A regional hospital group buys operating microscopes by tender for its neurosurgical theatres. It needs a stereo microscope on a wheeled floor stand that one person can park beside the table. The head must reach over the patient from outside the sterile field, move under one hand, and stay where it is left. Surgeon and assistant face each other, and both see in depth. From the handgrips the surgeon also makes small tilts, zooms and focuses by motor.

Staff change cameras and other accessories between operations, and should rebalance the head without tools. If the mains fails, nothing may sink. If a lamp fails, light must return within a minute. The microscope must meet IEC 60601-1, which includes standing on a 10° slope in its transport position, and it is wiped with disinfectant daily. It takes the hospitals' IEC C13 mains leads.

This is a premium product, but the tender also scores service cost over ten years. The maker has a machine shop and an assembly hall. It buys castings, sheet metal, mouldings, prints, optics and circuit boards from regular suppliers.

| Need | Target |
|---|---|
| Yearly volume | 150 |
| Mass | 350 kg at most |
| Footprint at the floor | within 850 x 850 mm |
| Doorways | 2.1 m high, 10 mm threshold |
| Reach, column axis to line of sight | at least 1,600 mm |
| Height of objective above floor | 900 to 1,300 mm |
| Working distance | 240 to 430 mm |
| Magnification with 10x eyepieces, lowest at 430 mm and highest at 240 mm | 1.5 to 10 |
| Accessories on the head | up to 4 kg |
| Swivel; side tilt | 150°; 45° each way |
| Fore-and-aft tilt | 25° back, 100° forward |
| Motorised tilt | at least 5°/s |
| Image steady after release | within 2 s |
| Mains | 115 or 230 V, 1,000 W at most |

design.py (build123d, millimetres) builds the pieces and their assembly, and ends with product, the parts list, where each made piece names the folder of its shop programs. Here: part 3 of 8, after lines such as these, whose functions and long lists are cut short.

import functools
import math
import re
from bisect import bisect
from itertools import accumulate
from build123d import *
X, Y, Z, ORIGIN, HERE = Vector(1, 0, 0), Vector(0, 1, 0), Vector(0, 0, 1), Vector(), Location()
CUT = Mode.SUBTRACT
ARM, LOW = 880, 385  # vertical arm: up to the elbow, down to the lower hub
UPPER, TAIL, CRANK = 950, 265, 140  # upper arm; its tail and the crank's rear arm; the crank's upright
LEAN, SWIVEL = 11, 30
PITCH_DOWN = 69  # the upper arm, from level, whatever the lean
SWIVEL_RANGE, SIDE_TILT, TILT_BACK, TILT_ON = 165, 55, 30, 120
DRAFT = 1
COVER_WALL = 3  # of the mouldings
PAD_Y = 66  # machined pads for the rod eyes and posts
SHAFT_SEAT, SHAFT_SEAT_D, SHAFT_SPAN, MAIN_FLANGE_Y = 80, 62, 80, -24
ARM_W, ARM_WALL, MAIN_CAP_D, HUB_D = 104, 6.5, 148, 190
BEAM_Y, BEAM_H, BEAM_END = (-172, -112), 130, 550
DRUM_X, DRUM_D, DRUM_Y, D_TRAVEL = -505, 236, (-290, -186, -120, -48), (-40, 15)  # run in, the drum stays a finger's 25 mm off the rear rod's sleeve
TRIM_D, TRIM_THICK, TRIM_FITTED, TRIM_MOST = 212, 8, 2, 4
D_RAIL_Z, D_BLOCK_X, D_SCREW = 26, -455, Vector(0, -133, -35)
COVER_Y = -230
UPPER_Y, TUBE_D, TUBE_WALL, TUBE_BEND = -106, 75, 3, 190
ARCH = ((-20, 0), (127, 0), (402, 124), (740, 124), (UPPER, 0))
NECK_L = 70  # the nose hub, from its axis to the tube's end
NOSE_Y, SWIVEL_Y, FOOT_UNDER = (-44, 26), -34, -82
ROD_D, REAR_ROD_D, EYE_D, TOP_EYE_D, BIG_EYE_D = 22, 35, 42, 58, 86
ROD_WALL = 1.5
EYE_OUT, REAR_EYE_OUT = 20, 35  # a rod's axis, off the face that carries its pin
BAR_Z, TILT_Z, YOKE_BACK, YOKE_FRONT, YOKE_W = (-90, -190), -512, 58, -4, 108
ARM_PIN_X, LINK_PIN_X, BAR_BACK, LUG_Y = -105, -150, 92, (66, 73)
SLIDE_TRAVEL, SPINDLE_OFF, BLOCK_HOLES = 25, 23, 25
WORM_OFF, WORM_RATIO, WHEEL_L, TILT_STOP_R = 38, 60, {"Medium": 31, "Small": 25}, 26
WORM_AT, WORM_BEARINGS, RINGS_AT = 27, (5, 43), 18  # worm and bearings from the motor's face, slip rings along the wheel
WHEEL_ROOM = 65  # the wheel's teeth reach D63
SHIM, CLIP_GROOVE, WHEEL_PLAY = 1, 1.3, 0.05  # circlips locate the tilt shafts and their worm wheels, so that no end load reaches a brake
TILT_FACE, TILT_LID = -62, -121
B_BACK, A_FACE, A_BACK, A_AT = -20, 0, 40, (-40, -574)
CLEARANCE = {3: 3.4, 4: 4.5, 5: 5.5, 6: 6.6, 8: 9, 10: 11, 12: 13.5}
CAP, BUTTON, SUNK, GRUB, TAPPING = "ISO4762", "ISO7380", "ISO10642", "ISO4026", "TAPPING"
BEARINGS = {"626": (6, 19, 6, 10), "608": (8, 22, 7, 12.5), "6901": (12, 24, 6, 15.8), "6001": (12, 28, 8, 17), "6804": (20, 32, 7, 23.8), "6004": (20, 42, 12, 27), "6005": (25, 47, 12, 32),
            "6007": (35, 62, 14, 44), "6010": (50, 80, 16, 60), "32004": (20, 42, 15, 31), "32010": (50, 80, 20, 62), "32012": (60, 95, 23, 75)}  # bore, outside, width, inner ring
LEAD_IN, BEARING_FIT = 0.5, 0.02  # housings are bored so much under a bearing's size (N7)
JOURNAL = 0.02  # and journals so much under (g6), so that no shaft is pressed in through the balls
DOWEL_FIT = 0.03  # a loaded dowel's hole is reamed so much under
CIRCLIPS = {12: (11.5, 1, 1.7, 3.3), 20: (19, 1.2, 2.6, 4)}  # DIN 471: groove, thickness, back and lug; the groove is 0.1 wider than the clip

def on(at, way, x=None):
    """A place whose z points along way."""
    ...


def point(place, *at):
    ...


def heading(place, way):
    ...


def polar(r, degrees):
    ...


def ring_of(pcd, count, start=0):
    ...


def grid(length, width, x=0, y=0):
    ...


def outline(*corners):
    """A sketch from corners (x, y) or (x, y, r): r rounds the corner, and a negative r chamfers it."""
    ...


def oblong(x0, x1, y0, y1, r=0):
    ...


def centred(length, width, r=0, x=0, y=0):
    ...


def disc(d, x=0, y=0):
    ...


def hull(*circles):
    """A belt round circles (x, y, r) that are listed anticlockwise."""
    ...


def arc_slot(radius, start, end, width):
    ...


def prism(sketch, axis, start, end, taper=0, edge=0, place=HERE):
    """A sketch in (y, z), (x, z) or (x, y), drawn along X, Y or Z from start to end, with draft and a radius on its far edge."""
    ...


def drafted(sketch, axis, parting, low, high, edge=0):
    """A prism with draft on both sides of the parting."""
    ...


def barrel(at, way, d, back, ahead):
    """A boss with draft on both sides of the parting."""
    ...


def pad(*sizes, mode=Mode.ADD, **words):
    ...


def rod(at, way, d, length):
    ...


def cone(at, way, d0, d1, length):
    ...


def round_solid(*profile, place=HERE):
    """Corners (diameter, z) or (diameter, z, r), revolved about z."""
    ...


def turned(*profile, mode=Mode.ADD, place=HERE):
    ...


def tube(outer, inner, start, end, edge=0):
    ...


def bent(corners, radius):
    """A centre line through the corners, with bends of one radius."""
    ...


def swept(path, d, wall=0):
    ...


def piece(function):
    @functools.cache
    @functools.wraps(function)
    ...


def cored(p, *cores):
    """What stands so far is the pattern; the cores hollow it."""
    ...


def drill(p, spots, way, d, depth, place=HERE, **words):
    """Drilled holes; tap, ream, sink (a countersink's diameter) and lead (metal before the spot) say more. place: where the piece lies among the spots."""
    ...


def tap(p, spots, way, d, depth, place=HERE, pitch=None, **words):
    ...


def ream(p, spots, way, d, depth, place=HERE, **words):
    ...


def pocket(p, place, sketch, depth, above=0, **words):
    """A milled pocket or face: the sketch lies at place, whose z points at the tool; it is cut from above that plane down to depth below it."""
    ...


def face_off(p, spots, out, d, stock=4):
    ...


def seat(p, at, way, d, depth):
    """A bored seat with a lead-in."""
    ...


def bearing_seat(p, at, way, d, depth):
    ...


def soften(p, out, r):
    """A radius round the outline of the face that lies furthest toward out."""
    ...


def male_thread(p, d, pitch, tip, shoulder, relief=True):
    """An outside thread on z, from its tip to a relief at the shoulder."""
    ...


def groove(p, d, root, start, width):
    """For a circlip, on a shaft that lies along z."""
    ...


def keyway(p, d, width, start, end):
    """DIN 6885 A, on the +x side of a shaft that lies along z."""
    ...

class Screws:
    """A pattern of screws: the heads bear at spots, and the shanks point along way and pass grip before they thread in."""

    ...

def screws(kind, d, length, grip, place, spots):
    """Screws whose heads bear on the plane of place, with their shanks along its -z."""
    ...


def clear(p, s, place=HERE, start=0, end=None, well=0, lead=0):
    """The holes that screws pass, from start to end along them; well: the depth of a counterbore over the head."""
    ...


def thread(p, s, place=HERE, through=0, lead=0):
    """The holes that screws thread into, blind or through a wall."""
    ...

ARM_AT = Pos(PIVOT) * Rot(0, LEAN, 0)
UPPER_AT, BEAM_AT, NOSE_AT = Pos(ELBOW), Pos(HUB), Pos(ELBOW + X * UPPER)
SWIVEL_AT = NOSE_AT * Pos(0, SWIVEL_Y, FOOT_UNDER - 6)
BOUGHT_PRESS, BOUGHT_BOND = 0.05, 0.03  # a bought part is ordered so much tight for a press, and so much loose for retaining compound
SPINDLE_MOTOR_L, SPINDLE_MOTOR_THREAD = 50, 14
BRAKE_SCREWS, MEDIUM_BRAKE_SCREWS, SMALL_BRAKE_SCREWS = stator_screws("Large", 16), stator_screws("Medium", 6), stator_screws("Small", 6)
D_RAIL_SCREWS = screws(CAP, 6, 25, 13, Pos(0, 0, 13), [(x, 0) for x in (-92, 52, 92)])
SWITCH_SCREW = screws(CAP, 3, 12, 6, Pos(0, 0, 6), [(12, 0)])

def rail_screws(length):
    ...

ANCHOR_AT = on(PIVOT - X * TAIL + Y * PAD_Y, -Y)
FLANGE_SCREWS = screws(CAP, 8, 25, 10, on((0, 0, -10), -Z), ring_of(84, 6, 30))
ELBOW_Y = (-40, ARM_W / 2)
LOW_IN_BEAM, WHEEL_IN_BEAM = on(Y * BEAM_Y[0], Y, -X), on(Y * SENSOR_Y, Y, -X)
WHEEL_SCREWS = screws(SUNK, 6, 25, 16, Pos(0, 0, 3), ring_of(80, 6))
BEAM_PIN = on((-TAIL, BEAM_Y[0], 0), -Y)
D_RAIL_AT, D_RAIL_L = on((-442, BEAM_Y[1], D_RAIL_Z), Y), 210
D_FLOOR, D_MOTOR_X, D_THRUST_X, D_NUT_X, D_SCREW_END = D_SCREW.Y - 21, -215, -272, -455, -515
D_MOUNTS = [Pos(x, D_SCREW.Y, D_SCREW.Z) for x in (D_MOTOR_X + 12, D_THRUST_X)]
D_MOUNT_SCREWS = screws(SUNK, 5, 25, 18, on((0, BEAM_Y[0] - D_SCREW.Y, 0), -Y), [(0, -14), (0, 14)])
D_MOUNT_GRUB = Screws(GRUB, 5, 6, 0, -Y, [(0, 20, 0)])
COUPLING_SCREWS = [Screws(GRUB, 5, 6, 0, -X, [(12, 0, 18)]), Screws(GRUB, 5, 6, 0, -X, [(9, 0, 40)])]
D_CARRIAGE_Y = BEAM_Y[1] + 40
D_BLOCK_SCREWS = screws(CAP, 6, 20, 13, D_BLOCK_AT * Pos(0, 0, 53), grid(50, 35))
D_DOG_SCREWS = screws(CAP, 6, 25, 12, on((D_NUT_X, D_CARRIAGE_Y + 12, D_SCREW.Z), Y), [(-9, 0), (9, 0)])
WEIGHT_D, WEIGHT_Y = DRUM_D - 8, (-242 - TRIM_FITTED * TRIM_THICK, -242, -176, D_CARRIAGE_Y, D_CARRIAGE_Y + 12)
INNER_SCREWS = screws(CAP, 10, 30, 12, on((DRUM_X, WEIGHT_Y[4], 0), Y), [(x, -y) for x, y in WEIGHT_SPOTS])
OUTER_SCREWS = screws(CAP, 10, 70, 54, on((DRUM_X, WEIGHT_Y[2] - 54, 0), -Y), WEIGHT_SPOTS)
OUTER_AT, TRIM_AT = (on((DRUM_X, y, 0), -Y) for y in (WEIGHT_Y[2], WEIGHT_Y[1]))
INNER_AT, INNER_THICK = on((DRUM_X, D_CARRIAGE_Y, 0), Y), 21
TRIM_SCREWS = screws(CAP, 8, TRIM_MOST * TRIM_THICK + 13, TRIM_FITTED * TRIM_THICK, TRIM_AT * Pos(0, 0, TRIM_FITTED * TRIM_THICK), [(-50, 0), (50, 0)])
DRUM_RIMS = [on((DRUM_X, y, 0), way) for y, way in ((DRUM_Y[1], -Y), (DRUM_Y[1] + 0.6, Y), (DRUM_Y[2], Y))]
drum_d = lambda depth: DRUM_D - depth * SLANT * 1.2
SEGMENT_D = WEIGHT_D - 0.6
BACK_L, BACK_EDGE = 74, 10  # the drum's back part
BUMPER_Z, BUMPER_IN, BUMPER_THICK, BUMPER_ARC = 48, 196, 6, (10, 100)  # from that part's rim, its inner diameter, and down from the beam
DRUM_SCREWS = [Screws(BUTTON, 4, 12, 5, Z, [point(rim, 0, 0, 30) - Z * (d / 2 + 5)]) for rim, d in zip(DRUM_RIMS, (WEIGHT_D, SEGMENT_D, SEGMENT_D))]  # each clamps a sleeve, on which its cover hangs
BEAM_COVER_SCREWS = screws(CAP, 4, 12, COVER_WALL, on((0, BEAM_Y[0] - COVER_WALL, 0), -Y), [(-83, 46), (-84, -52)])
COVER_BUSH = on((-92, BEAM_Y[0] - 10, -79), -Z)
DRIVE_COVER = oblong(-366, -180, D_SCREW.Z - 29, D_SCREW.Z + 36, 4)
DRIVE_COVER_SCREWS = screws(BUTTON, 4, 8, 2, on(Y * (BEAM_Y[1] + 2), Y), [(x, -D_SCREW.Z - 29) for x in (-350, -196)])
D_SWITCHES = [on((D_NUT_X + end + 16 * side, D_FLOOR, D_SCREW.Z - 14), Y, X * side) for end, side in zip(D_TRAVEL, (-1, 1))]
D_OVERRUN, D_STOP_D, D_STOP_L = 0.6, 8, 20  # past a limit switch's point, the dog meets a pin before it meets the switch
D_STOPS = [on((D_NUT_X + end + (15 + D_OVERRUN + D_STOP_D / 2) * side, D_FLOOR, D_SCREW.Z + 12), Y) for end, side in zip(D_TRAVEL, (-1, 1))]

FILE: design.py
def blended(tail, d, r):
    """A hub with its tail, and a radius where they meet."""
    face = (tail + disc(d)).face()
    return face.fillet_2d(r, [v for v in face.vertices() if abs(math.hypot(v.X, v.Y) - d / 2) < 1e-3 and v.X < -10])


@piece
def make_beam():
    with BuildPart() as p:
        pad(blended(oblong(-BEAM_END, 0, -BEAM_H / 2, BEAM_H / 2, 30), HUB_D, 20), Y, *BEAM_Y)
        pocket(p, on((0, BEAM_Y[1], D_SCREW.Z), Y), oblong(12 - BEAM_END, -100, -22, 22, 9), BEAM_Y[1] - D_FLOOR)
        seat(p, Y * BEAM_Y[0], Y, SHAFT_SEAT_D, 60.5)
        thread(p, FLANGE_SCREWS, LOW_IN_BEAM.inverse())
        thread(p, WHEEL_SCREWS, WHEEL_IN_BEAM.inverse())
        thread(p, D_RAIL_SCREWS, D_RAIL_AT.inverse())
        thread(p, BEAM_COVER_SCREWS)
        thread(p, DRIVE_COVER_SCREWS)
        tap(p, [BEAM_PIN.position], Y, 16, 26)
        for mount in D_MOUNTS:
            clear(p, D_MOUNT_SCREWS, mount.inverse())
        for at in D_SWITCHES:
            thread(p, SWITCH_SCREW, at.inverse())
        ream(p, [at.position for at in D_STOPS], -Y, D_STOP_D - DOWEL_FIT, D_STOP_L / 2 + 0.5)
        drill(p, [(-108, BEAM_Y[0], D_SCREW.Z + 8)], Y, 12, 20)
    return p.part


@piece
def make_drive_cover():
    """It closes the beam's back, over the coupling and the lead screw."""
    with BuildPart() as p:
        pad(DRIVE_COVER, Y, BEAM_Y[1], BEAM_Y[1] + 2)
        clear(p, DRIVE_COVER_SCREWS)
    return p.part


@piece
def make_beam_plate():
    """The drum runs over it."""
    with BuildPart() as p:
        pad(oblong(-440, -318, 7 - BEAM_H / 2, BEAM_H / 2 - 7, 2) - disc(134, -TAIL), Y, BEAM_Y[0], BEAM_Y[0] - 1.5)
    return p.part


@piece
def make_motor_mount():
    with BuildPart() as p:
        pad(outline((-21, -21, -6), (20, -21, 2), (20, 21, 2), (-21, 21, -6)), X, -9, 9)  # the chamfers pass the leads of the limit switches
        seat(p, X * 9, -X, 28, 18.5)
        thread(p, D_MOUNT_SCREWS)
        thread(p, D_MOUNT_GRUB, lead=0.1)
    return p.part


@piece
def make_thrust_bearing():
    """Two angular contact bearings in one sealed cartridge."""
    with BuildPart() as p:
        tube(28 - BOUGHT_BOND, 12.05, -9, 9)
    return p.part


@piece
def make_lead_screw():
    """Tr16 x 4, drawn plain; z = 0 is the middle of its bearing."""
    with BuildPart() as p:
        turned((0, D_SCREW_END - D_THRUST_X), (16, D_SCREW_END - D_THRUST_X, -1.5), (16, -9.05), (12, -9.05), (12, 25, -0.5), (0, 25))
    return p.part


@piece
def make_lead_nut():
    with BuildPart() as p:
        tube(26 + BOUGHT_PRESS, 16.1, -15, 15)
    return p.part


@piece
def make_coupling():
    with BuildPart() as p:
        turned((0, 9.05), (17, 9.05), (17, 11), (26, 11, -0.5), (26, 48, -0.5), (0, 48))
        ream(p, [Z * 9.05], Z, 12, 18)
        ream(p, [Z * 48], -Z, 6, 22)
        for s in COUPLING_SCREWS:
            thread(p, s, through=7.5, lead=13 - s.spots[0].X)
    return p.part


@piece
def make_nut_dog():
    """Steel, as it is the target of both limit switches."""
    with BuildPart() as p:
        pad(oblong(D_SCREW.Y - 18, D_CARRIAGE_Y, D_SCREW.Z - 18, D_SCREW.Z + 18, 2), X, D_NUT_X - 15, D_NUT_X + 15)
        seat(p, D_SCREW + X * (D_NUT_X + 15), -X, 26, 30.5)
        thread(p, D_DOG_SCREWS)
    return p.part


@piece
def make_weight_plate():
    with BuildPart() as p:
        turned((0, 0), (WEIGHT_D, 0, -1), (WEIGHT_D, INNER_THICK, 5), (0, INNER_THICK))
        for s in (D_BLOCK_SCREWS, D_DOG_SCREWS, INNER_SCREWS):
            clear(p, s, INNER_AT, well=INNER_THICK - s.grip)
    return p.part


@piece
def make_weight_segment():
    with BuildPart() as p:
        near, far = WEIGHT_Y[2:4]
        add(rod((DRUM_X, near - 9, 0), Y, SEGMENT_D, far - near + 18) & prism(oblong(DRUM_X - 85, DRUM_X + 85, near - 3, far + 3), Z, -BEAM_H / 2 - 3, -WEIGHT_D, taper=DRAFT))
        for y, out in ((near, -Y), (far, Y)):
            pocket(p, on((DRUM_X, y, -WEIGHT_D * 0.4), out), centred(200, 76, 12), 0, 4)
        for s in (INNER_SCREWS, OUTER_SCREWS):
            tap(p, [at for at in s.along(s.grip) if at.Z < 0], s.way, s.d, 22)
        for s in DRUM_SCREWS[1:]:
            thread(p, s)
    return p.part


@piece
def make_outer_weight():
    with BuildPart() as p:
        tube(WEIGHT_D, 0, 0, WEIGHT_Y[2] - WEIGHT_Y[1], 1)
        clear(p, OUTER_SCREWS, OUTER_AT, well=WEIGHT_Y[2] - WEIGHT_Y[1] - OUTER_SCREWS.grip)
        thread(p, TRIM_SCREWS, OUTER_AT, through=TRIM_SCREWS.length)  # deep enough for any number of discs
        thread(p, DRUM_SCREWS[0], OUTER_AT)
    return p.part


@piece
def make_trim_disc():
    with BuildPart() as p:
        pad(disc(TRIM_D), Z, 0, TRIM_THICK)
        drill(p, [point(TRIM_AT.inverse(), at) for at in TRIM_SCREWS.along(TRIM_SCREWS.grip - TRIM_THICK)], -Z, CLEARANCE[8], TRIM_THICK + 0.5)
    return p.part


def drum_notch(start, end):
    """Room for the beam; it narrows from start to end."""
    return prism(oblong(DRUM_X, DRUM_X + 160, -BEAM_H / 2 - 3, BEAM_H / 2 + 3), Y, start, end, DRAFT)


def drum_shell(p, k, *top, notch=()):
    """A cup over the weights, from its rim; top: the corners of its closed end."""
    place = DRUM_RIMS[k]
    turned((0, 0), (DRUM_D, 0), *top, (0, top[-1][1]), place=place)
    inner = [(d - 2 * COVER_WALL * (not n), z - COVER_WALL, *(r - COVER_WALL for r in radius)) for n, (d, z, *radius) in enumerate(top)]
    cored(p, round_solid((0, 0), (DRUM_D - 2 * COVER_WALL, 0), *inner, (0, inner[-1][1]), place=place), *notch)
    drill(p, DRUM_SCREWS[k].spots, Z, 6.1, 5)


@piece
def make_drum_front():
    with BuildPart() as p:
        length = DRUM_Y[1] - DRUM_Y[0]
        drum_shell(p, 0, (drum_d(length - 8), length - 8, 16), (110, length, 300))
    return p.part


@piece
def make_drum_band():
    length = DRUM_Y[2] - DRUM_Y[1] - 1.2
    with BuildPart() as p:
        add(cone(DRUM_RIMS[1].position, Y, DRUM_D, drum_d(length), length))
        add(drum_notch(DRUM_Y[2], BEAM_Y[0] - 2), mode=CUT)
        cored(p, cone(DRUM_RIMS[1].position, Y, DRUM_D - 2 * COVER_WALL, drum_d(length) - 2 * COVER_WALL, length))
        drill(p, DRUM_SCREWS[1].spots, Z, 6.1, 5)
    return p.part


@piece
def make_drum_back():
    with BuildPart() as p:
        drum_shell(p, 2, (drum_d(BACK_L), BACK_L, BACK_EDGE), notch=[drum_notch(DRUM_Y[2], BEAM_Y[1] + 26)])
    return p.part


@piece
def make_drum_bumper():
    """It wraps the drum's back edge, and stops it on the column when the arm leans back with the head raised; the weight plate lies right behind it."""
    near, thick, (start, end) = BUMPER_Z, BUMPER_THICK, BUMPER_ARC
    with BuildPart() as p:
        turned((drum_d(near), near), (drum_d(near) + 2 * thick, near, 1), (drum_d(BACK_L) + 2 * thick, BACK_L + thick, BACK_EDGE + thick), (BUMPER_IN, BACK_L + thick, 1), (BUMPER_IN, BACK_L),
               (drum_d(BACK_L), BACK_L, BACK_EDGE))
        pad(outline((0, 0), *(polar(DRUM_D, angle) for angle in (start, (start + end) / 2, end))), Z, near, BACK_L + thick, mode=Mode.INTERSECT)
    return p.part


def beam_cover_side(inset):
    tail = outline((-252 + inset, -97 + inset, 12 - inset), (-152, -97 + inset, 12), (-124, -79 + inset, 12), (0, -79 + inset), (0, 72 - inset), (-138 + inset * 0.4, 72 - inset, 14), (-252 + inset, -58 - inset * 0.4, 12))
    return blended(tail, 200 - 2 * inset, 20 + inset)


@piece
def make_beam_cover():
    with BuildPart() as p:
        pad(beam_cover_side(0), Y, BEAM_Y[0], COVER_Y, DRAFT, 11)
        pad(oblong(-204, -130, -24, 56, 8), Y, BEAM_Y[0], BEAM_Y[0] - COVER_WALL, DRAFT)
        add([cone(at, -Y, 8, 9.4, 60) for at in BEAM_COVER_SCREWS.spots], mode=CUT)
        room = prism(beam_cover_side(COVER_WALL), Y, BEAM_Y[0], COVER_Y + COVER_WALL, DRAFT, 8)
        cored(p, room.cut(*(cone(at, -Y, 12, 13.4, 60) for at in BEAM_COVER_SCREWS.along(COVER_WALL))))
        drill(p, [COVER_BUSH.position], Z, 10, 5, lead=1)
        clear(p, BEAM_COVER_SCREWS)
    return p.part


# ================================================================ Upper arm, bell crank, nose link and rods
# In the upper arm's frame: the origin is on the elbow's axis.

ELBOW_PAD, ELBOW_X, ELBOW_W, ELBOW_CORNER = -56, (-90, 73), 86, 24
ELBOW_AT = on(Y * ELBOW_PAD, Y)
ELBOW_SCREWS = screws(SUNK, 6, 25, 14, Pos(0, 0, 14), ring_of(62, 6))
TAIL_PIN = on((-TAIL, BEAM_Y[0], 0), -Y)
PLATE_AT = Pos(-44, UPPER_Y, 43)
PLATE_SCREWS = screws(SUNK, 4, 14, 8, PLATE_AT * Pos(0, 0, 8), [(-23, -14), (23, 14)])
TUBE_PIN = on((50, UPPER_Y, -42), Z)
CRANK_Y = (PAD_Y, PAD_Y + 36)
CRANK_PINS = [on((-TAIL, PAD_Y, 0), -Y), on((0, PAD_Y, CRANK), -Y)]
SPACER_AT, SPACER_D = on(Y * ELBOW_Y[1], Y), 74
PITCH_STOP_R, STOP_ARM_W, STOP_BUSH_D = 96, 34, 20
SPACER_PIN = on((0, ELBOW_Y[1] + 6.5, SPACER_D / 2), -Z)
PITCH_STOP = Rot(0, PITCH_DOWN + math.degrees(math.asin((STOP_ARM_W + STOP_BUSH_D) / 2 / PITCH_STOP_R)), 0) * on((-PITCH_STOP_R, PAD_Y, 0), Y)
END_SCREW = screws(SUNK, 8, 20, 6, Pos(0, 0, 6), [(0, 0)])
SLOPE = (Vector(ARCH[-1][0], 0, ARCH[-1][1]) - Vector(ARCH[-2][0], 0, ARCH[-2][1])).normalized()
NECK_AT = on(Vector(UPPER, UPPER_Y, 0) - SLOPE * NECK_L, -SLOPE, Y)  # the tube's end; z points into the tube
TUBE_LINE = [*((x, UPPER_Y, z) for x, z in ARCH[:-1]), tuple(NECK_AT.position)]
ACCESS_SHEET, ACCESS_ARC, ACCESS_Z = 1.5, 80, (8, 94)
NECK_SCREWS = [Screws(BUTTON, 3, 10, 4.6, Y, [point(NECK_AT, -TUBE_D / 2 - ACCESS_SHEET, 0, z)]) for z in (16, 86)]
NECK_PIN = on(point(NECK_AT, 0.4 - TUBE_D / 2, 0, 30), Y)  # it clocks and secures the bonded hub, under the access plate
HUB_Y = (-146, -46)
WINDOW_UP = 40  # the loom's window in the nose shaft faces the middle of the neck's swing
NOSE_SHAFT_AT = on(Y * (NOSE_Y[0] + 18), -Y) * Rot(0, 0, -WINDOW_UP)
NOSE_SHAFT_SCREWS = screws(CAP, 5, 16, 6, on((0, 0, -6), -Z), ring_of(42, 4, 45 - WINDOW_UP))
NOSE_PIN = on((0, NOSE_Y[1], CRANK), Y)
NOSE_COVER_SCREWS = screws(SUNK, 3, 10, 3, on(Y * (NOSE_Y[1] + 3), Y), [(0, -104), (0, 74)])
SPINDLE_FLANGE_SCREWS = screws(SUNK, 6, 16, 6, on(ORIGIN, -Z), [polar(33, a) for a in (0, 60, 120, 180)])
SWIVEL_STOP_R = 46


@piece
def make_elbow_block():
    with BuildPart() as p:
        add(prism(centred(ELBOW_W, ELBOW_W, ELBOW_CORNER, UPPER_Y, 0), X, -92, 76) & drafted(oblong(*ELBOW_X, -ELBOW_W / 2, ELBOW_W / 2), Y, UPPER_Y, UPPER_Y - 44, UPPER_Y + 44))
        turned((0, 88), (82, 88), (80, 150, 600), (54, TAIL), (0, TAIL), place=on(Y * UPPER_Y, -X))
        add([barrel(Vector(-TAIL, UPPER_Y, 0), Y, 60, UPPER_Y - BEAM_Y[0] + 2, 31), cone(Y * UPPER_Y, Y, 82, 80, ELBOW_PAD + 2 - UPPER_Y)])
        cored(p, round_solid((0, -215), (36, -215), (60, -150), (66, -100), (66, -20), (TUBE_D - 5, -17), (TUBE_D - 5, 73), (0, 73), place=on(Y * UPPER_Y, X)))
        pocket(p, on((70, UPPER_Y, 0), X), centred(110, 110, 20), 0, 4)
        seat(p, Vector(70, UPPER_Y, 0), -X, TUBE_D + 0.1, 70 - ARCH[0][0])
        face_off(p, [Y * ELBOW_PAD], Y, 86)
        seat(p, Y * ELBOW_PAD, -Y, 30, 6)
        face_off(p, [TAIL_PIN.position], -Y, 64)
        thread(p, ELBOW_SCREWS, ELBOW_AT.inverse(), through=19)
        thread(p, PLATE_SCREWS)
        tap(p, [TAIL_PIN.position], Y, 16, 26)
        drill(p, [PLATE_AT.position], -Z, 18, 22)
        ream(p, [TUBE_PIN.position + Z * 85], -Z, 8, 89)
    return p.part


@piece
def make_connector_plate():
    with BuildPart() as p:
        pad(centred(62, 40, 3), Z, 0, 8)
        tap(p, [Z * 8], -Z, 20, 12, pitch=1.5)
        clear(p, PLATE_SCREWS, PLATE_AT)
    return p.part


@piece
def make_elbow_shaft():
    first, last = ELBOW_Y[0] - ELBOW_PAD, ELBOW_Y[1] - ELBOW_PAD
    with BuildPart() as p:
        turned((0, -5), (29.98, -5, -0.5), (29.98, 0), (80, 0, -0.5), (80, first - 2, -1), (43, first - 2), (43, first), (35 - JOURNAL, first), (35 - JOURNAL, last - 0.5, -1),
               (25 - JOURNAL, last - 0.5), (25 - JOURNAL, CRANK_Y[1] - ELBOW_PAD, -1), (0, CRANK_Y[1] - ELBOW_PAD))
        thread(p, END_SCREW, Pos(0, 0, ELBOW_PAD - CRANK_Y[1]))
        clear(p, ELBOW_SCREWS)
        drill(p, [-Z * 5], Z, 20, last - 8)
        ream(p, [point(SPACER_PIN, 0, 0, SPACER_D / 2 - 12.5)], -Z, 8, 27, ELBOW_AT)
    return p.part


@piece
def make_elbow_spacer():
    """It is pinned to the shaft. Its arm meets a buffer on the crank, and stops the upper arm's fall before the top rod meets the elbow."""
    length = CRANK_Y[0] - ELBOW_Y[1]
    with BuildPart() as p:
        pad(blended(oblong(-PITCH_STOP_R - 10, 0, -STOP_ARM_W / 2, STOP_ARM_W / 2, 6), SPACER_D, 12), Z, 1, length - 2)
        pad(disc(43), Z, 0, 1)
        pad(disc(31), Z, length - 2, length)
        seat(p, Z * length, -Z, 25.03, length + 0.5)
        for side in (-1, 1):
            ream(p, [(0, SPACER_PIN.position.Y, side * SPACER_D / 2)], -Z * side, 8 - DOWEL_FIT, SPACER_D / 2 - 10, SPACER_AT)
    return p.part


@piece
def make_end_washer():
    with BuildPart() as p:
        tube(31, 0, 0, 6, 0.5)
        clear(p, END_SCREW)
    return p.part


@piece
def make_upper_arm():
    with BuildPart() as p:
        add(swept(bent(TUBE_LINE, TUBE_BEND), TUBE_D, TUBE_WALL))
        ream(p, [TUBE_PIN.position + Z * (42 + TUBE_D / 2)], -Z, 8, TUBE_D + 3)
        for s in NECK_SCREWS:
            clear(p, s, start=1.5)
        drill(p, [point(NECK_AT, -TUBE_D / 2, 0, 51)], Y, 20, 8)
        ream(p, [NECK_PIN.position], Y, 6, 5, lead=0.4)
    return p.part


@piece
def make_access_plate():
    with BuildPart() as p:
        pad((disc(TUBE_D + 2 * ACCESS_SHEET) - disc(TUBE_D)) & outline((0, 0), *(polar(TUBE_D, 180 + side * ACCESS_ARC / 2) for side in (-1, 1))), Z, *ACCESS_Z)
        for s in NECK_SCREWS:
            drill(p, s.spots, s.way, 3.4, 2, NECK_AT)
    return p.part


@piece
def make_nose_hub():
    """Its z runs into the tube, and its x along the nose's axis."""
    near, far = (Vector(y - UPPER_Y, 0, -NECK_L) for y in HUB_Y)
    spigot = TUBE_D - 2 * TUBE_WALL - 0.2
    with BuildPart() as p:
        add(rod(near - X, X, 64, far.X - near.X + 2))
        turned((0, 12 - NECK_L), (58, 12 - NECK_L), (TUBE_D, -14, 40), (TUBE_D, 0), (spigot, 0), (spigot, 100, -1), (0, 100))
        cored(p, round_solid((0, -NECK_L), (30, -NECK_L), (38, -44), (58, -10), (58, 200), (0, 200)), rod(near - X * 40, X, 41, 200))
        for at, out, depth in ((far, X, 12), (near, -X, 20)):
            face_off(p, [at], out, 70)
            bearing_seat(p, at, -out, 47, depth)
        for s in NECK_SCREWS:
            thread(p, s, NECK_AT, through=8, lead=0.2)
        drill(p, [(-spigot / 2, 0, 51)], X, 20, 12)
        ream(p, [point(NECK_PIN, 0, 0, 2.7)], Y, 6, 8, NECK_AT)
    return p.part


@piece
def make_hub_plug():
    """It closes the nose hub."""
    with BuildPart() as p:
        turned((40, -6, -0.3), (47.05, -6, -0.6), (47.05, 0), (63, 0), (63, 5, 2), (0, 5), (0, 1), (40, 1))
    return p.part


@piece
def make_crank_plug():
    return make_hub_plug()


@piece
def make_nose_shaft():
    first, last = NOSE_SHAFT_AT.position.Y - HUB_Y[1], NOSE_SHAFT_AT.position.Y - HUB_Y[0] - 8
    with BuildPart() as p:
        turned((0, -6), (54, -6, -0.5), (54, 0), (29.98, 0), (29.98, first, -0.5), (25 - JOURNAL, first), (25 - JOURNAL, last, -1), (0, last))
        drill(p, [-Z * 6], Z, 14, 84)
        thread(p, END_SCREW, Pos(0, 0, -last))
        pocket(p, on((-12.5, 0, 64), -X, Z), centred(30, 14, 7), 12.5, 1)
        clear(p, NOSE_SHAFT_SCREWS)
    return p.part


@piece
def make_bell_crank():
    near, far = CRANK_Y
    with BuildPart() as p:
        pad(hull((0, 0, 37), (-TAIL, 0, 24)), Y, near, far - 2, taper=DRAFT, edge=9)
        pad(hull((0, 0, 33), (0, CRANK, 21)), Y, near, far - 2, taper=DRAFT, edge=9)
        add([barrel(Y * near, Y, 77, 2, far + 9 - near), *(cone(at.position, -Y, 30, 29, 2) for at in CRANK_PINS)])
        cored(p, *(prism(hollow, Y, near, far - 9, 2, 4).fuse(prism(hollow, Y, near, near - 20, 3)) for hollow in (hull((-64, 0, 24), (36 - TAIL, 0, 16)), hull((0, 56, 16), (0, 64, 15)))))
        face_off(p, [Y * near], -Y, 82, 3)
        face_off(p, [at.position for at in CRANK_PINS], -Y, 36, 3)
        bearing_seat(p, Y * near, Y, 47, 12)
        face_off(p, [Y * (far + 7)], Y, 82)
        bearing_seat(p, Y * (far + 7), -Y, 47, 19)
        pocket(p, on(Y * (far - 12), Y), disc(41), 12.5)
        tap(p, [at.position for at in CRANK_PINS], Y, 10, 19)
        ream(p, [PITCH_STOP.position], Y, 12 - DOWEL_FIT, 22)
    return p.part


def nose_side(inset, top):
    return outline((-48 + inset, FOOT_UNDER + inset, 4), (48 - inset, FOOT_UNDER + inset, 4), (46 - inset, 10, 200), (27 - inset * 0.6, top, 26 - inset), (inset * 0.6 - 27, top, 26 - inset), (inset - 46, 10, 200))


@piece
def make_nose_link():
    near, far = NOSE_Y
    with BuildPart() as p:
        add(prism(nose_side(0, CRANK + 27), Y, SWIVEL_Y, far, edge=3).fuse(prism(nose_side(0, CRANK + 27), Y, SWIVEL_Y, near, edge=3)))
        turned((0, FOOT_UNDER - 1), (108, FOOT_UNDER - 1), (108, FOOT_UNDER + 20, 5), (0, FOOT_UNDER + 20), place=Pos(0, SWIVEL_Y, 0))
        cored(p, prism(outline((-39, -62, 6), (39, -62, 6), (37, 10, 100), (24, 94, 12), (-24, 94, 12), (-37, 10, 100)), Y, far + 1, near + 19))
        pocket(p, on(NOSE_SHAFT_AT.position, Y), disc(58), 0, 2)
        seat(p, NOSE_SHAFT_AT.position, -Y, 30, 18.5)
        face_off(p, [(0, SWIVEL_Y, FOOT_UNDER)], -Z, 114, 2)
        seat(p, Vector(0, SWIVEL_Y, FOOT_UNDER), Z, 30, 5)
        drill(p, [(0, SWIVEL_Y + 7, FOOT_UNDER)], Z, 25, 36)
        thread(p, NOSE_SHAFT_SCREWS, NOSE_SHAFT_AT.inverse())
        thread(p, NOSE_COVER_SCREWS)
        thread(p, SPINDLE_FLANGE_SCREWS, SWIVEL_AT.inverse() * NOSE_AT)
        tap(p, [NOSE_PIN.position], -Y, 10, 19)
    return p.part


@piece
def make_nose_cover():
    with BuildPart() as p:
        pad(outline((-43, FOOT_UNDER + 2, 4), (43, FOOT_UNDER + 2, 4), (42, 10, 200), (28, 112, 8), (-28, 112, 8), (-42, 10, 200)), Y, NOSE_Y[1], NOSE_Y[1] + 3)
        clear(p, NOSE_COVER_SCREWS)
    return p.part


@piece
def make_swivel_spindle():
    with BuildPart() as p:
        turned((12, -96), (20, -96, -0.8), (20, -62), (25 - JOURNAL, -62, -1), (25 - JOURNAL, -2), (31, -2), (31, 0), (112, 0, -0.8), (112, 6, -0.8), (29.98, 6), (29.98, 10, -0.5), (12, 10))
        male_thread(p, 25, 1.5, -62, -50)
        keyway(p, 20, 6, -91.5, -79.5)
        slack = math.degrees(0.25 / SWIVEL_STOP_R)
        pocket(p, on(ORIGIN, -Z), arc_slot(SWIVEL_STOP_R, -SWIVEL - 90 - SWIVEL_RANGE + slack, -SWIVEL - 90 + SWIVEL_RANGE - slack, 5.5), 3)
        clear(p, SPINDLE_FLANGE_SCREWS)
    return p.part


# ---- Rods. An eye's z runs along its pin from the face that carries it, and its x along the rod. The eyes are set parallel in a jig, with thread lock.

def eye(p, d, big):
    (bore, outside, width, _), first, middle = BEARINGS["6004" if big else "6901"], 15 if big else 5, REAR_EYE_OUT if big else EYE_OUT
    (size, pitch), last, fit = {EYE_D: (8, 1), TOP_EYE_D: (10, 1), BIG_EYE_D: (12, 1.75)}[d], 2 * middle - first, outside - BEARING_FIT / (1 if big else 2)
    end = last + (2 if d == TOP_EYE_D else 16 if big else 11)
    inner, shoulder = {EYE_D: 16.4, TOP_EYE_D: 25, BIG_EYE_D: outside - 5}[d], outside - (5 if big else 3)
    web = [(shoulder, last - width - 1), (inner, last - width - 1), (inner, first + width + 1), (shoulder, first + width + 1)] * (inner < shoulder)  # it carries the rod's thread
    turned((fit, first, -0.5), (d, first, 2), (d, end, 2), (fit, end, -0.5), (fit, last - width), (shoulder, last - width), *web, (shoulder, first + width), (fit, first + width))
    pocket(p, on((eye_flat(d), 0, middle), X), disc(25 + 3 * big), 0, 8)
    tap(p, [(eye_flat(d), 0, middle)], -X, size, round(eye_flat(d) - inner / 2 + 5, 1), pitch=pitch)


def eye_flat(d):
    return d / 2 - (2 if d == EYE_D else 4)


@piece
def make_rod_eye():
    with BuildPart() as p:
        eye(p, EYE_D, False)
    return p.part


@piece
def make_top_eye():
    with BuildPart() as p:
        eye(p, TOP_EYE_D, True)
    return p.part


@piece
def make_bottom_eye():
    with BuildPart() as p:
        eye(p, BIG_EYE_D, True)
    return p.part


def eye_cap(d, bore):
    turned((bore - 4, -4), (bore + 0.05, -4, -0.5), (bore + 0.05, 0), (d - 4, 0), (d - 4, 4, 3), (0, 4), (0, 1), (bore - 4, 1))


@piece
def make_eye_cap():
    with BuildPart() as p:
        eye_cap(EYE_D, 24)
    return p.part


@piece
def make_bottom_eye_cap():
    with BuildPart() as p:
        eye_cap(BIG_EYE_D, 42)
    return p.part


@piece
def make_pin_spacer():
    with BuildPart() as p:
        tube(15.6, 12.1, 0, 5, 0.2)
    return p.part


@piece
def make_bearing_spacer():
    with BuildPart() as p:
        tube(15.6, 12.1, 0, 18, 0.2)
    return p.part


@piece
def make_short_bearing_spacer():
    with BuildPart() as p:
        tube(15.6, 12.1, 0, 14, 0.2)
    return p.part


@piece
def make_rear_bearing_spacer():
    with BuildPart() as p:
        tube(24, 20.1, 0, 16, 0.2)
    return p.part


@piece
def make_rear_pin_spacer():
    with BuildPart() as p:
        turned((20.1, 0, -0.3), (44, 0, -0.5), (44, 13, -1), (26.6, 13), (26.6, 15), (20.1, 15, -0.3))
    return p.part


ROD_END_L, REAR_END_L, SOCKET_END, GRIP_L, STEM_END, NUT_END = 12, 10, 88, 205, 338, 380
LEVEL_TUBE, TOP_TUBE = (length - 2 * (eye_flat(EYE_D) + ROD_END_L) for length in (ARM, UPPER))
REAR_TUBE = ARM + LOW - NUT_END - eye_flat(TOP_EYE_D) - REAR_END_L


@piece
def make_rod_end():
    with BuildPart() as p:
        spigot = ROD_D - 2 * ROD_WALL - 0.1
        turned((0, -10.5), (8, -10.5, -0.6), (8, 0), (20, 0), (24, 2), (24, ROD_END_L, -1), (spigot, ROD_END_L), (spigot, ROD_END_L + 12, -1), (0, ROD_END_L + 12))
        male_thread(p, 8, 1, -10.5, 0)
    return p.part


@piece
def make_levelling_rod():
    with BuildPart() as p:
        tube(ROD_D, ROD_D - 2 * ROD_WALL, 0, LEVEL_TUBE)
    return p.part


@piece
def make_rod_collar():
    with BuildPart() as p:
        tube(28, ROD_D + 0.25, 14, 88, 1)
    return p.part


@piece
def make_top_rod():
    with BuildPart() as p:
        tube(ROD_D, ROD_D - 2 * ROD_WALL, 0, TOP_TUBE)
    return p.part


@piece
def make_rear_rod():
    with BuildPart() as p:
        tube(REAR_ROD_D, REAR_ROD_D - 4, 0, REAR_TUBE)
    return p.part


@piece
def make_rear_rod_end():
    with BuildPart() as p:
        turned((0, -12), (10, -12, -0.6), (10, 0), (27, 0), (27, 4), (REAR_ROD_D + 1, 4, -0.5), (REAR_ROD_D + 1, REAR_END_L, -0.5), (REAR_ROD_D - 4.1, REAR_END_L), (REAR_ROD_D - 4.1, REAR_END_L + 24, -1), (0, REAR_END_L + 24))
        male_thread(p, 10, 1, -12, 0)
    return p.part


@piece
def make_rod_socket():
    flat = eye_flat(BIG_EYE_D)
    with BuildPart() as p:
        turned((0, flat - 19), (12, flat - 19, -1), (12, flat), (27, flat), (27, flat + 4), (54, flat + 4, -1), (54, SOCKET_END, -1), (0, SOCKET_END))
        male_thread(p, 12, 1.75, flat - 19, flat)
        tap(p, [Z * SOCKET_END], -Z, 16, 26)
    return p.part


@piece
def make_rod_stem():
    top = SOCKET_END + GRIP_L
    with BuildPart() as p:
        turned((0, SOCKET_END - 22), (16, SOCKET_END - 22, -1.2), (16, SOCKET_END), (30, SOCKET_END, -0.5), (30, top), (48, top, -0.5), (48, top + 17, -1.5), (28, top + 17), (28, STEM_END, -0.5),
               (16, STEM_END), (16, STEM_END + 22, -1.2), (0, STEM_END + 22))
        male_thread(p, 16, 2, SOCKET_END - 22, SOCKET_END)
        male_thread(p, 16, 2, STEM_END + 22, STEM_END)
    return p.part

@piece
def make_rod_grip():
    with BuildPart() as p:
        turned((30.25, SOCKET_END), (58, SOCKET_END, 2), (58, SOCKET_END + GRIP_L, 4), (30.25, SOCKET_END + GRIP_L))
    return p.part


@piece
def make_rod_nut():
    with BuildPart() as p:
        turned((0, STEM_END), (44, STEM_END), (54, STEM_END + 8), (54, NUT_END - 8), (42, NUT_END), (REAR_ROD_D - 4.1, NUT_END), (REAR_ROD_D - 4.1, NUT_END + 24, -1), (0, NUT_END + 24))
        tap(p, [Z * STEM_END], Z, 16, 26)
    return p.part


GUIDE_D, GUIDE_OFF = 10, ROD_D / 2 + 5.5  # the light guide, beside the rods


@piece
def make_strap(width):
    with BuildPart() as p:
        for more, mode in ((1.5, Mode.ADD), (0, CUT)):
            pad(hull((0, 0, ROD_D / 2 + more), (GUIDE_OFF, 0, GUIDE_D / 2 + 0.3 + more)), Z, -width / 2, width / 2, mode=mode)
        pad(centred(8, 1.5, 0, -ROD_D / 2 - 4.5), Z, -width / 2, width / 2)
    return p.part


def rod_frames(a, b):
    """From two pins: their eyes, turned toward each other."""
    way = b.position - a.position
    way = Vector(way.X, 0, way.Z).normalized()
    return on(a.position, heading(a, Z), way), on(b.position, heading(b, Z), -way)


def along_rod(eye_at, out, x):
    return eye_at * on((x, 0, out), X)


LEVEL_EYES = rod_frames(ANCHOR_AT, UPPER_AT * CRANK_PINS[0])
TOP_EYES = rod_frames(UPPER_AT * CRANK_PINS[1], NOSE_AT * NOSE_PIN)
REAR_EYES = rod_frames(BEAM_AT * BEAM_PIN, UPPER_AT * TAIL_PIN)
EYES = [*LEVEL_EYES, *TOP_EYES]
ROD_START = eye_flat(EYE_D) + ROD_END_L
REAR_ROD_AT = along_rod(REAR_EYES[0], REAR_EYE_OUT, 0)
LEVEL_STRAPS = [on(point(LEVEL_EYES[0], x, 0, EYE_OUT), heading(LEVEL_EYES[0], X), heading(ARM_AT, X)) for x in (200, 378, 560, 700)]
TOP_WAY = [on(point(TOP_EYES[0], x, 0, EYE_OUT), X, Vector(0, *polar(1, turn))) for x, turn in ((82, 25), (196, 25), (310, 25), (450, -2), (590, -30), (724, -60), (858, -90))]  # by the elbow, the light guide lies behind the rod
TOP_STRAPS = TOP_WAY[::2]


# ================================================================ Carrier (axes 4 to 6) and balance slides, in the head's frame

SWIVEL_BRAKE = on((0, 0, -66), -Z)
YOKE_SCREWS = screws(CAP, 5, 20, 10, on((0, 0, -76), -Z), [(-43, -43), (43, -43), (-44, -2), (44, -2)])
ROCKER, ROCKER_AT = (15, 13), Vector(0, -36.6, -222)
SWIVEL_PIN = on((0, SWIVEL_STOP_R, -14), Z)
YOKE_COVER_SCREWS = screws(CAP, 3, 30, 24, on((0, YOKE_FRONT - 24, 0), -Y), [(-41, -152), (41, -152)])
YOKE_BOX_X, YOKE_BOX_Y = -96, (10, YOKE_BACK - 5)
# A pivot's z runs along its shaft from the carriage plate; its x lies along the slide.
BAR_PIVOTS = [on((0, YOKE_BACK + 6, z), -Y) for z in BAR_Z]
TILT_PIVOT = on((TILT_FACE + 6, 0, TILT_Z), -X, Z)
A_PIVOT = on((A_FACE - 2, *A_AT), -X, Y)
SIDE_WHEEL, TILT_WHEEL, SIDE_SHAFT_L = BAR_PIVOTS[1] * Pos(0, 0, 34), TILT_PIVOT * Pos(0, 0, 13), 93
SIDE_CLIPS, TILT_CLIP = (34 + SHIM, 34 + WHEEL_L["Medium"] + WHEEL_PLAY), 13 + WHEEL_L["Small"] + WHEEL_PLAY
SIDE_MOTOR = on((WORM_OFF, point(SIDE_WHEEL, 0, 0, 10).Y, BAR_Z[1] + WORM_AT), -Z)
TILT_MOTOR = on((point(TILT_WHEEL, 0, 0, 10).X, WORM_OFF, TILT_Z + WORM_AT), -Z)
MOTOR_GRUBS = [Screws(GRUB, 4, 4, 0, Y, [SIDE_MOTOR.position + Vector(0, -15, 24)]), Screws(GRUB, 4, 4, 0, -Y, [TILT_MOTOR.position + Vector(0, 15, 20)])]
BLOCK_SCREWS = screws(SUNK, 3, 14, 11, Pos(0, 0, 5), grid(BLOCK_HOLES, BLOCK_HOLES))
SLIDES = [*BAR_PIVOTS, TILT_PIVOT, A_PIVOT]  # upper C, lower C, B, A
RAIL_IN_SLIDE, RAIL_L = Pos(0, 0, -22), 112
SLIDE_MOTOR = on((58, SPINDLE_OFF, -14), -X)
SLIDE_NUT = on((6, SPINDLE_OFF, -14), -X)
SLIDE_GRUB = Screws(GRUB, 4, 4, 0, -Z, [(80, SPINDLE_OFF, -2)])  # it only keeps the drive from unscrewing
TILT_STOPS = [at * Pos(*polar(TILT_STOP_R, angle), 1) for at, angle in ((BAR_PIVOTS[1], 270), (TILT_PIVOT, 180))]  # each stands in a slot of its shaft's flange
LOOM_ELBOW, LOOM_BEND, LOOM_D = on((YOKE_W / 2, 6, -100), X, Z), 21, 8
LOOM_CLAMP, LOOM_CLAMP_OFF = Pos(55, LOOM_ELBOW.position.Y, -42), 14
LOOM_CLAMP_SCREW = Screws(BUTTON, 4, 8, 2, -X, [point(LOOM_CLAMP, 2, 13, 0)])
LOOM_TIES = [on(at, way, Vector(way).cross(Vector(side))) for at, way, side in (((138, 40, -14), (1, 0.9, -0.55), (-0.6, 1, 0)), ((160, 112, -116), (-0.5, 0.7, -1), (0, 1, 0.7)), ((60, 166, -168), (-1, 0.15, -0.15), (0, 0.2, -1)))]  # z along the cables, x toward the light guide
BRUSHES = [on(point(wheel, 0, 0, RINGS_AT) - Z * 23, -Z) for wheel in (SIDE_WHEEL, TILT_WHEEL)]  # under the slip rings
SMALL_END_SCREW = screws(SUNK, 6, 16, 4, Pos(0, 0, 4), [(0, 0)])
ARM_PINS = [on((ARM_PIN_X, BAR_BACK, z), Y) for z in (*BAR_Z, TILT_Z)]
AXLE_PLACES, AXLE_BOSS_D, AXLE_SEAT, AXLE_BEARINGS = [ARM_PINS[1] * Rot(0, 0, 180), ARM_PINS[2]], 34, 24, (2, 20)  # the C-arm hangs on one axle and the head on another, each in two tapered roller bearings
AXLE_AT, AXLE_PIN = AXLE_PLACES[1], on((0, -AXLE_BOSS_D / 2, -11), Y)
LINK_PIN_SUNK = 2  # a link pin's shoulder stands in a seat, and its head clamps ring and spacer
LINK_PINS = [on((LINK_PIN_X, LUG_Y[1], z), Y) for z in (BAR_Z[1], TILT_Z)]
C_ARM_Y = (BAR_BACK + 5, BAR_BACK + 35)
PIN_RECESS = (26, 21, 0.5)  # in the cover, over the upper pin's head: mouth, floor and depth
C_ARM_WAY = [(-150, 136, -182, -1, -1, 0), (-226, 116, -226, -0.5, 0, -1), (-232, 116, -340, 0, 0, -1), (-190, 134, -404, 0.6, 0.8, -0.7)]
C_COVER_SCREWS = screws(SUNK, 3, 20, 12, on((0, C_ARM_Y[1] + 12, 0), Y), [(-256, 368), (-72, 214), (-152, 452)])
TILT_LID_SCREWS = screws(SUNK, 4, 16, 8, on((TILT_LID - 8, 0, TILT_Z), -X), [(47, -54), (47, 32), (14, -48)])
RISER_SCREWS = screws(CAP, 5, 35, 25, TILT_PIVOT * Pos(0, 0, -11), grid(24, 32, -84, 6))
OPTIC_SCREWS = screws(CAP, 4, 22, 15, A_PIVOT * Pos(0, 0, -27), [(-26, 24), (46, 24), (-26, -11), (46, -11)])
A_PLATE_AT, A_ROCKER = on((-78, 0, -22), -X, Z), (0, 22)
A_PLATE_SCREWS = screws(SUNK, 3, 10, 2, A_PLATE_AT * Pos(0, 0, 2), [(-9, -40), (9, -40)])
B_ROCKER = on((112, -18, -19), X)
BAR_X = (-133, 135)
BAR_CAPS = [on((x, 7, -15), X * side, Y) for x, side in ((BAR_X[1], 1), (BAR_X[0], -1))]
BAR_CAP_SCREWS = screws(SUNK, 3, 10, 2, Pos(0, 0, 2), [(-20, 0), (-2, 0)])
BAR_LEAD_X = 121  # the motor's lead leaves by the bar's back


def worm_bore(p, motor, top, bottom):
    """From above, the gearmotor's bore; from below, the seat of the worm's two bearings, which a ring nut closes. top and bottom: the outside, from the motor's face."""
    ream(p, [point(motor, 0, 0, -top)], -Z, 22, top)
    drill(p, [motor.position], -Z, 15, WORM_BEARINGS[0] + 2)
    seat(p, point(motor, 0, 0, bottom), Z, 19 + BOUGHT_BOND, bottom - WORM_BEARINGS[0])
    tap(p, [point(motor, 0, 0, bottom)], Z, 20, bottom - WORM_BEARINGS[1] - 5, pitch=1)


def yoke_side(inset):
    half = YOKE_W / 2 - inset
    return outline((-half, -66 - 1.7 * inset), (-half, BAR_Z[1] - half, half - 0.01), (half, BAR_Z[1] - half, half - 0.01), (half, -66 - 1.7 * inset))


@piece
def make_swivel_housing():
    with BuildPart() as p:
        pad(outline((-55, -52, 34), (55, -52, 34), (55, YOKE_BACK, 14), (-55, YOKE_BACK, 14)), Z, -66, -2)
        soften(p, Z, 3)
        bearing_seat(p, -Z * 2, -Z, 47, 12)
        bearing_seat(p, -Z * 66, Z, 47, 26)
        pocket(p, Pos(0, 0, -14), disc(41), 26.5)
        for angle in (90, 270):
            pocket(p, SWIVEL_BRAKE, arc_slot(38, angle - 18, angle + 18, 18), 44)
        thread(p, SMALL_BRAKE_SCREWS, SWIVEL_BRAKE.inverse())
        thread(p, YOKE_SCREWS)
        ream(p, [SWIVEL_PIN.position + Z * 12], -Z, 5, 12)
        thread(p, LOOM_CLAMP_SCREW)
    return p.part


@piece
def make_yoke():
    with BuildPart() as p:
        pad(yoke_side(0), Y, YOKE_FRONT - 1, YOKE_BACK, edge=4)
        pad(oblong(30, 51, BAR_Z[1] - 28, BAR_Z[1], 2), Y, YOKE_FRONT - 1, YOKE_BACK - 22)  # round the ring nut
        room = prism(yoke_side(4), Y, YOKE_FRONT - 2, YOKE_BACK - 8).cut(rod((0, 30, BAR_Z[1]), Y, 44, 30), rod((0, 42, BAR_Z[0]), Y, 42, 20), rod(point(TILT_STOPS[0], 0, 0, 24), Y, 18, 20),
                                                                          prism((oblong(20, 60, -240, -124, 3) - [disc(WHEEL_ROOM, 0, BAR_Z[1]), centred(WHEEL_ROOM + 2, 30, 1, 0, BAR_Z[1])]).face(), Y, 3, 60), prism(centred(16, 30, 4, 0, BAR_Z[1] - 48), Y, 4, 60),
                                                                          *(prism(centred(24, 16, 7.9, at.X * 1.15, at.Z), Y, -10, 60) for at in YOKE_COVER_SCREWS.spots), prism(oblong(-52, 52, -76, -60), Y, -10, 60))
        cored(p, room, prism(oblong(-36.5, 36.5, -77, -60, 0), Y, -10, 42))
        pocket(p, on((0, YOKE_FRONT, 0), -Y), oblong(-66, 66, -256, -56, 10), 0, 2)
        for pivot, depth in zip(BAR_PIVOTS, (16, 28)):
            bearing_seat(p, point(pivot, 0, 0, 6), -Y, 32, 7)
            pocket(p, on(point(pivot, 0, 0, 13), Y), disc(28), depth - 13.5)
            bearing_seat(p, point(pivot, 0, 0, 6 + depth), Y, 32, 7)
        pocket(p, on(point(SIDE_MOTOR, 0, 0, WORM_BEARINGS[1] + 10), -Z), oblong(-15.5, 30, -15.5, 15.5, 12), 0, 28)  # for the ring nut
        worm_bore(p, SIDE_MOTOR, -66 - SIDE_MOTOR.position.Z, WORM_BEARINGS[1] + 10)
        ream(p, [point(BRUSHES[0], 0, 0, YOKE_W / 2 - 23)], Z, 6 + BOUGHT_BOND, 24)
        thread(p, MOTOR_GRUBS[0], lead=2.5)
        drill(p, YOKE_SCREWS.along(10), -Z, CLEARANCE[5], 10.5)
        thread(p, YOKE_COVER_SCREWS)
        drill(p, [LOOM_ELBOW.position], -X, 14, 6)
        drill(p, [(at.X, at.Y, -216) for at in YOKE_SCREWS.spots[:2]], Z, 11, 93, lead=14)  # for the key
        ream(p, [point(TILT_STOPS[0], 0, 0, 5)], -Y, 8, 15.5)
    return p.part


@piece
def make_yoke_cover():
    def shell(inset):
        half = YOKE_W / 2 - inset
        plan = outline((-half, YOKE_FRONT + 0.01 * inset), (-half, -50 + inset, 36 - inset), (half, -50 + inset, 36 - inset), (half, YOKE_FRONT + 0.01 * inset))
        scoop = outline((-60, -60), (-60, -92), (-36 + inset, -150, 60), (-36 + inset, -260), (10, -260), (10, -60))
        side = outline((-half, -66.2 + inset), (-half, BAR_Z[1] - half, half - 0.01), (half, BAR_Z[1] - half, half - 0.01), (half, -66.2 + inset))
        upper = prism(plan, Z, -66.2 + inset, BAR_Z[1]) & prism(scoop, X, -60, 60)
        return upper.fuse(prism(disc(2 * half + 4, 0, BAR_Z[1]), Y, YOKE_FRONT + 0.01 * inset, ROCKER_AT.Y + inset, edge=8 - inset))
    with BuildPart() as p:
        add(shell(0))
        add(shell(2.5), mode=CUT)
        add([rod(at - Y * 7, Y, 11, 31) for at in YOKE_COVER_SCREWS.spots])
        for side in (-1, 1):
            pad(outline((side * 10, ROCKER_AT.Y + 1), (side * 10, ROCKER_AT.Y - 5), (side * 13, ROCKER_AT.Y - 5), (side * 21, ROCKER_AT.Y + 1)), Z, ROCKER_AT.Z - 9, ROCKER_AT.Z + 9)
        pad(centred(*ROCKER, 0, 0, ROCKER_AT.Z), Y, -40, -30, mode=CUT)
        add(rod((0, -52, -122), Y, 12.2, 16), mode=CUT)
        clear(p, YOKE_COVER_SCREWS, well=12)
    return p.part


@piece
def make_yoke_box():
    """A cover beside the yoke, in front of the lower bar."""
    (y0, y1), half = YOKE_BOX_Y, 28
    with BuildPart() as p:
        pad(centred(y1 - y0, 2 * half, 5, (y0 + y1) / 2, BAR_Z[1]), X, -40, YOKE_BOX_X, edge=4)
        pad(centred(y1 - y0 - 6, 2 * half - 6, 2, (y0 + y1) / 2, BAR_Z[1]), X, -40, YOKE_BOX_X + 3, mode=CUT)
        pad(yoke_side(-0.05), Y, y0 - 1, y1 + 1, mode=CUT)
    return p.part


@piece
def make_loom_elbow():
    """A snap-in cable elbow; it turns the loom up along x."""
    with BuildPart() as p:
        turned((11, -4), (14.2, -4, -0.5), (14.2, 0), (18, 0), (18, 2), (11, 2))
        add(Solid.revolve(Pos(0, 0, 2) * (disc(15) - disc(11)).face(), 90, Axis((LOOM_BEND, 0, 2), Y)))
    return p.part


@piece
def make_loom_clamp():
    with BuildPart() as p:
        pad(disc(LOOM_D + 4, LOOM_CLAMP_OFF) + oblong(0, LOOM_CLAMP_OFF, -4, 4) + oblong(0, 2, 0, 19) - disc(LOOM_D, LOOM_CLAMP_OFF), Z, -6, 6)
        clear(p, LOOM_CLAMP_SCREW, LOOM_CLAMP)
    return p.part


@piece
def make_loom_tie():
    with BuildPart() as p:
        for more, mode in ((0.7, Mode.ADD), (-0.3, CUT)):
            pad(hull((0, 0, LOOM_D / 2 + more), ((LOOM_D + GUIDE_D) / 2, 0, GUIDE_D / 2 + more)), Z, -1.5, 1.5, mode=mode)
        pad(centred(4, 4, 0, LOOM_D / 2 + GUIDE_D + 2), Z, -2, 2)
    return p.part


@piece
def make_rocker():
    with BuildPart() as p:
        pad(centred(ROCKER[0] + 3, ROCKER[1] + 3, 1), Z, 0, 1.5)
        pad(outline((-6, 1.5), (6, 1.5), (6, 4), (0, 2.5), (-6, 4)), Y, -5, 5)
        pad(centred(ROCKER[0] - 0.5, ROCKER[1] - 0.5, 0.5), Z, 0, -9)
    return p.part


@piece
def make_balance_button():
    with BuildPart() as p:
        turned((0, -10), (12.1, -10), (12.1, 4), (10, 4), (10, 6, 1.5), (0, 6))
    return p.part


def pivot_shaft(end, flange=58):
    turned((0, 0), (flange, 0, -0.5), (flange, 5, -0.5), (23.5, 5), (23.5, 6), (20 - JOURNAL, 6), (20 - JOURNAL, end, -0.8), (0, end))


def stop_slot(p, start, end):
    """Where the stop pin runs, between two angles of the flange."""
    slack = math.degrees(0.5 / TILT_STOP_R)
    pocket(p, on(ORIGIN, -Z), arc_slot(TILT_STOP_R + 0.2, slack - end, -start - slack, 9), 5.3)


@piece
def make_upper_pivot():
    with BuildPart() as p:
        pivot_shaft(22, 48)
        thread(p, SMALL_END_SCREW, Pos(0, 0, -22))
        clear(p, BLOCK_SCREWS, end=5)
    return p.part


@piece
def make_side_tilt_shaft():
    with BuildPart() as p:
        pivot_shaft(SIDE_SHAFT_L)
        for z in SIDE_CLIPS:
            groove(p, 20, CIRCLIPS[20][0], z, CLIP_GROOVE)
        thread(p, SMALL_END_SCREW, Pos(0, 0, -SIDE_SHAFT_L))
        keyway(p, 20, 6, SIDE_SHAFT_L - 12.5, SIDE_SHAFT_L - 0.5)
        stop_slot(p, 270 - SIDE_TILT, 270 + SIDE_TILT)
        clear(p, BLOCK_SCREWS, end=5)
    return p.part


@piece
def make_tilt_shaft():
    with BuildPart() as p:
        pivot_shaft(85)
        groove(p, 20, CIRCLIPS[20][0], TILT_CLIP, CLIP_GROOVE)
        keyway(p, 20, 6, 51.5, 63.5)
        stop_slot(p, 180 - TILT_BACK, 180 + TILT_ON)
        clear(p, BLOCK_SCREWS, end=5)
        ream(p, [(0, 10, 79)], -Y, 5, 22)
    return p.part


@piece
def make_pivot_washer():
    with BuildPart() as p:
        tube(23.5, 0, 0, 4, 0.3)
        clear(p, SMALL_END_SCREW)
    return p.part


@piece
def make_carriage():
    with BuildPart() as p:
        pad(oblong(-28, 28, -16, 30, 3), Z, -6, 0)
        pad(oblong(-6, 6, 16.5, 30, 1), Z, -21, -6)
        clear(p, BLOCK_SCREWS, start=5)
        tap(p, [SLIDE_NUT.position], -X, 10, 14, pitch=1)
    return p.part


def slide_room():
    """The pocket of a slide, for its rail and spindle."""
    pad(oblong(-57, 57, -17, 31, 3.2), Z, -2, -22, mode=CUT)


def slide_holes(p, end):
    thread(p, rail_screws(RAIL_L), RAIL_IN_SLIDE.inverse())
    thread_at = point(SLIDE_MOTOR, 0, 0, -SPINDLE_MOTOR_THREAD)
    drill(p, [(end, SPINDLE_OFF, -14)], -X, 16.5, end - thread_at.X - 1)
    tap(p, [thread_at], -X, 16, SPINDLE_MOTOR_THREAD + 3, pitch=1, lead=1)
    thread(p, SLIDE_GRUB, lead=0.5)


def bar():
    pad(oblong(*BAR_X, -20, 34, 2), Z, -2, -28)
    slide_room()
    for y in (-2, 12):
        pad(oblong(-78, 100, y - 3, y + 3, 3), Z, -2, -5, mode=CUT)


def bar_holes(p):
    slide_holes(p, BAR_X[1])
    thread(p, BAR_CAP_SCREWS, BAR_CAPS[0].inverse())
    drill(p, [(BAR_LEAD_X, SPINDLE_OFF, -28)], Z, 10, 9)


def link_pin_seat(p, at, depth, place=HERE):
    at = place.inverse() * at
    seat(p, at.position, -heading(at, Z), 8, LINK_PIN_SUNK + 0.5)
    tap(p, [point(at, 0, 0, -LINK_PIN_SUNK - 0.5)], -heading(at, Z), 6, depth)
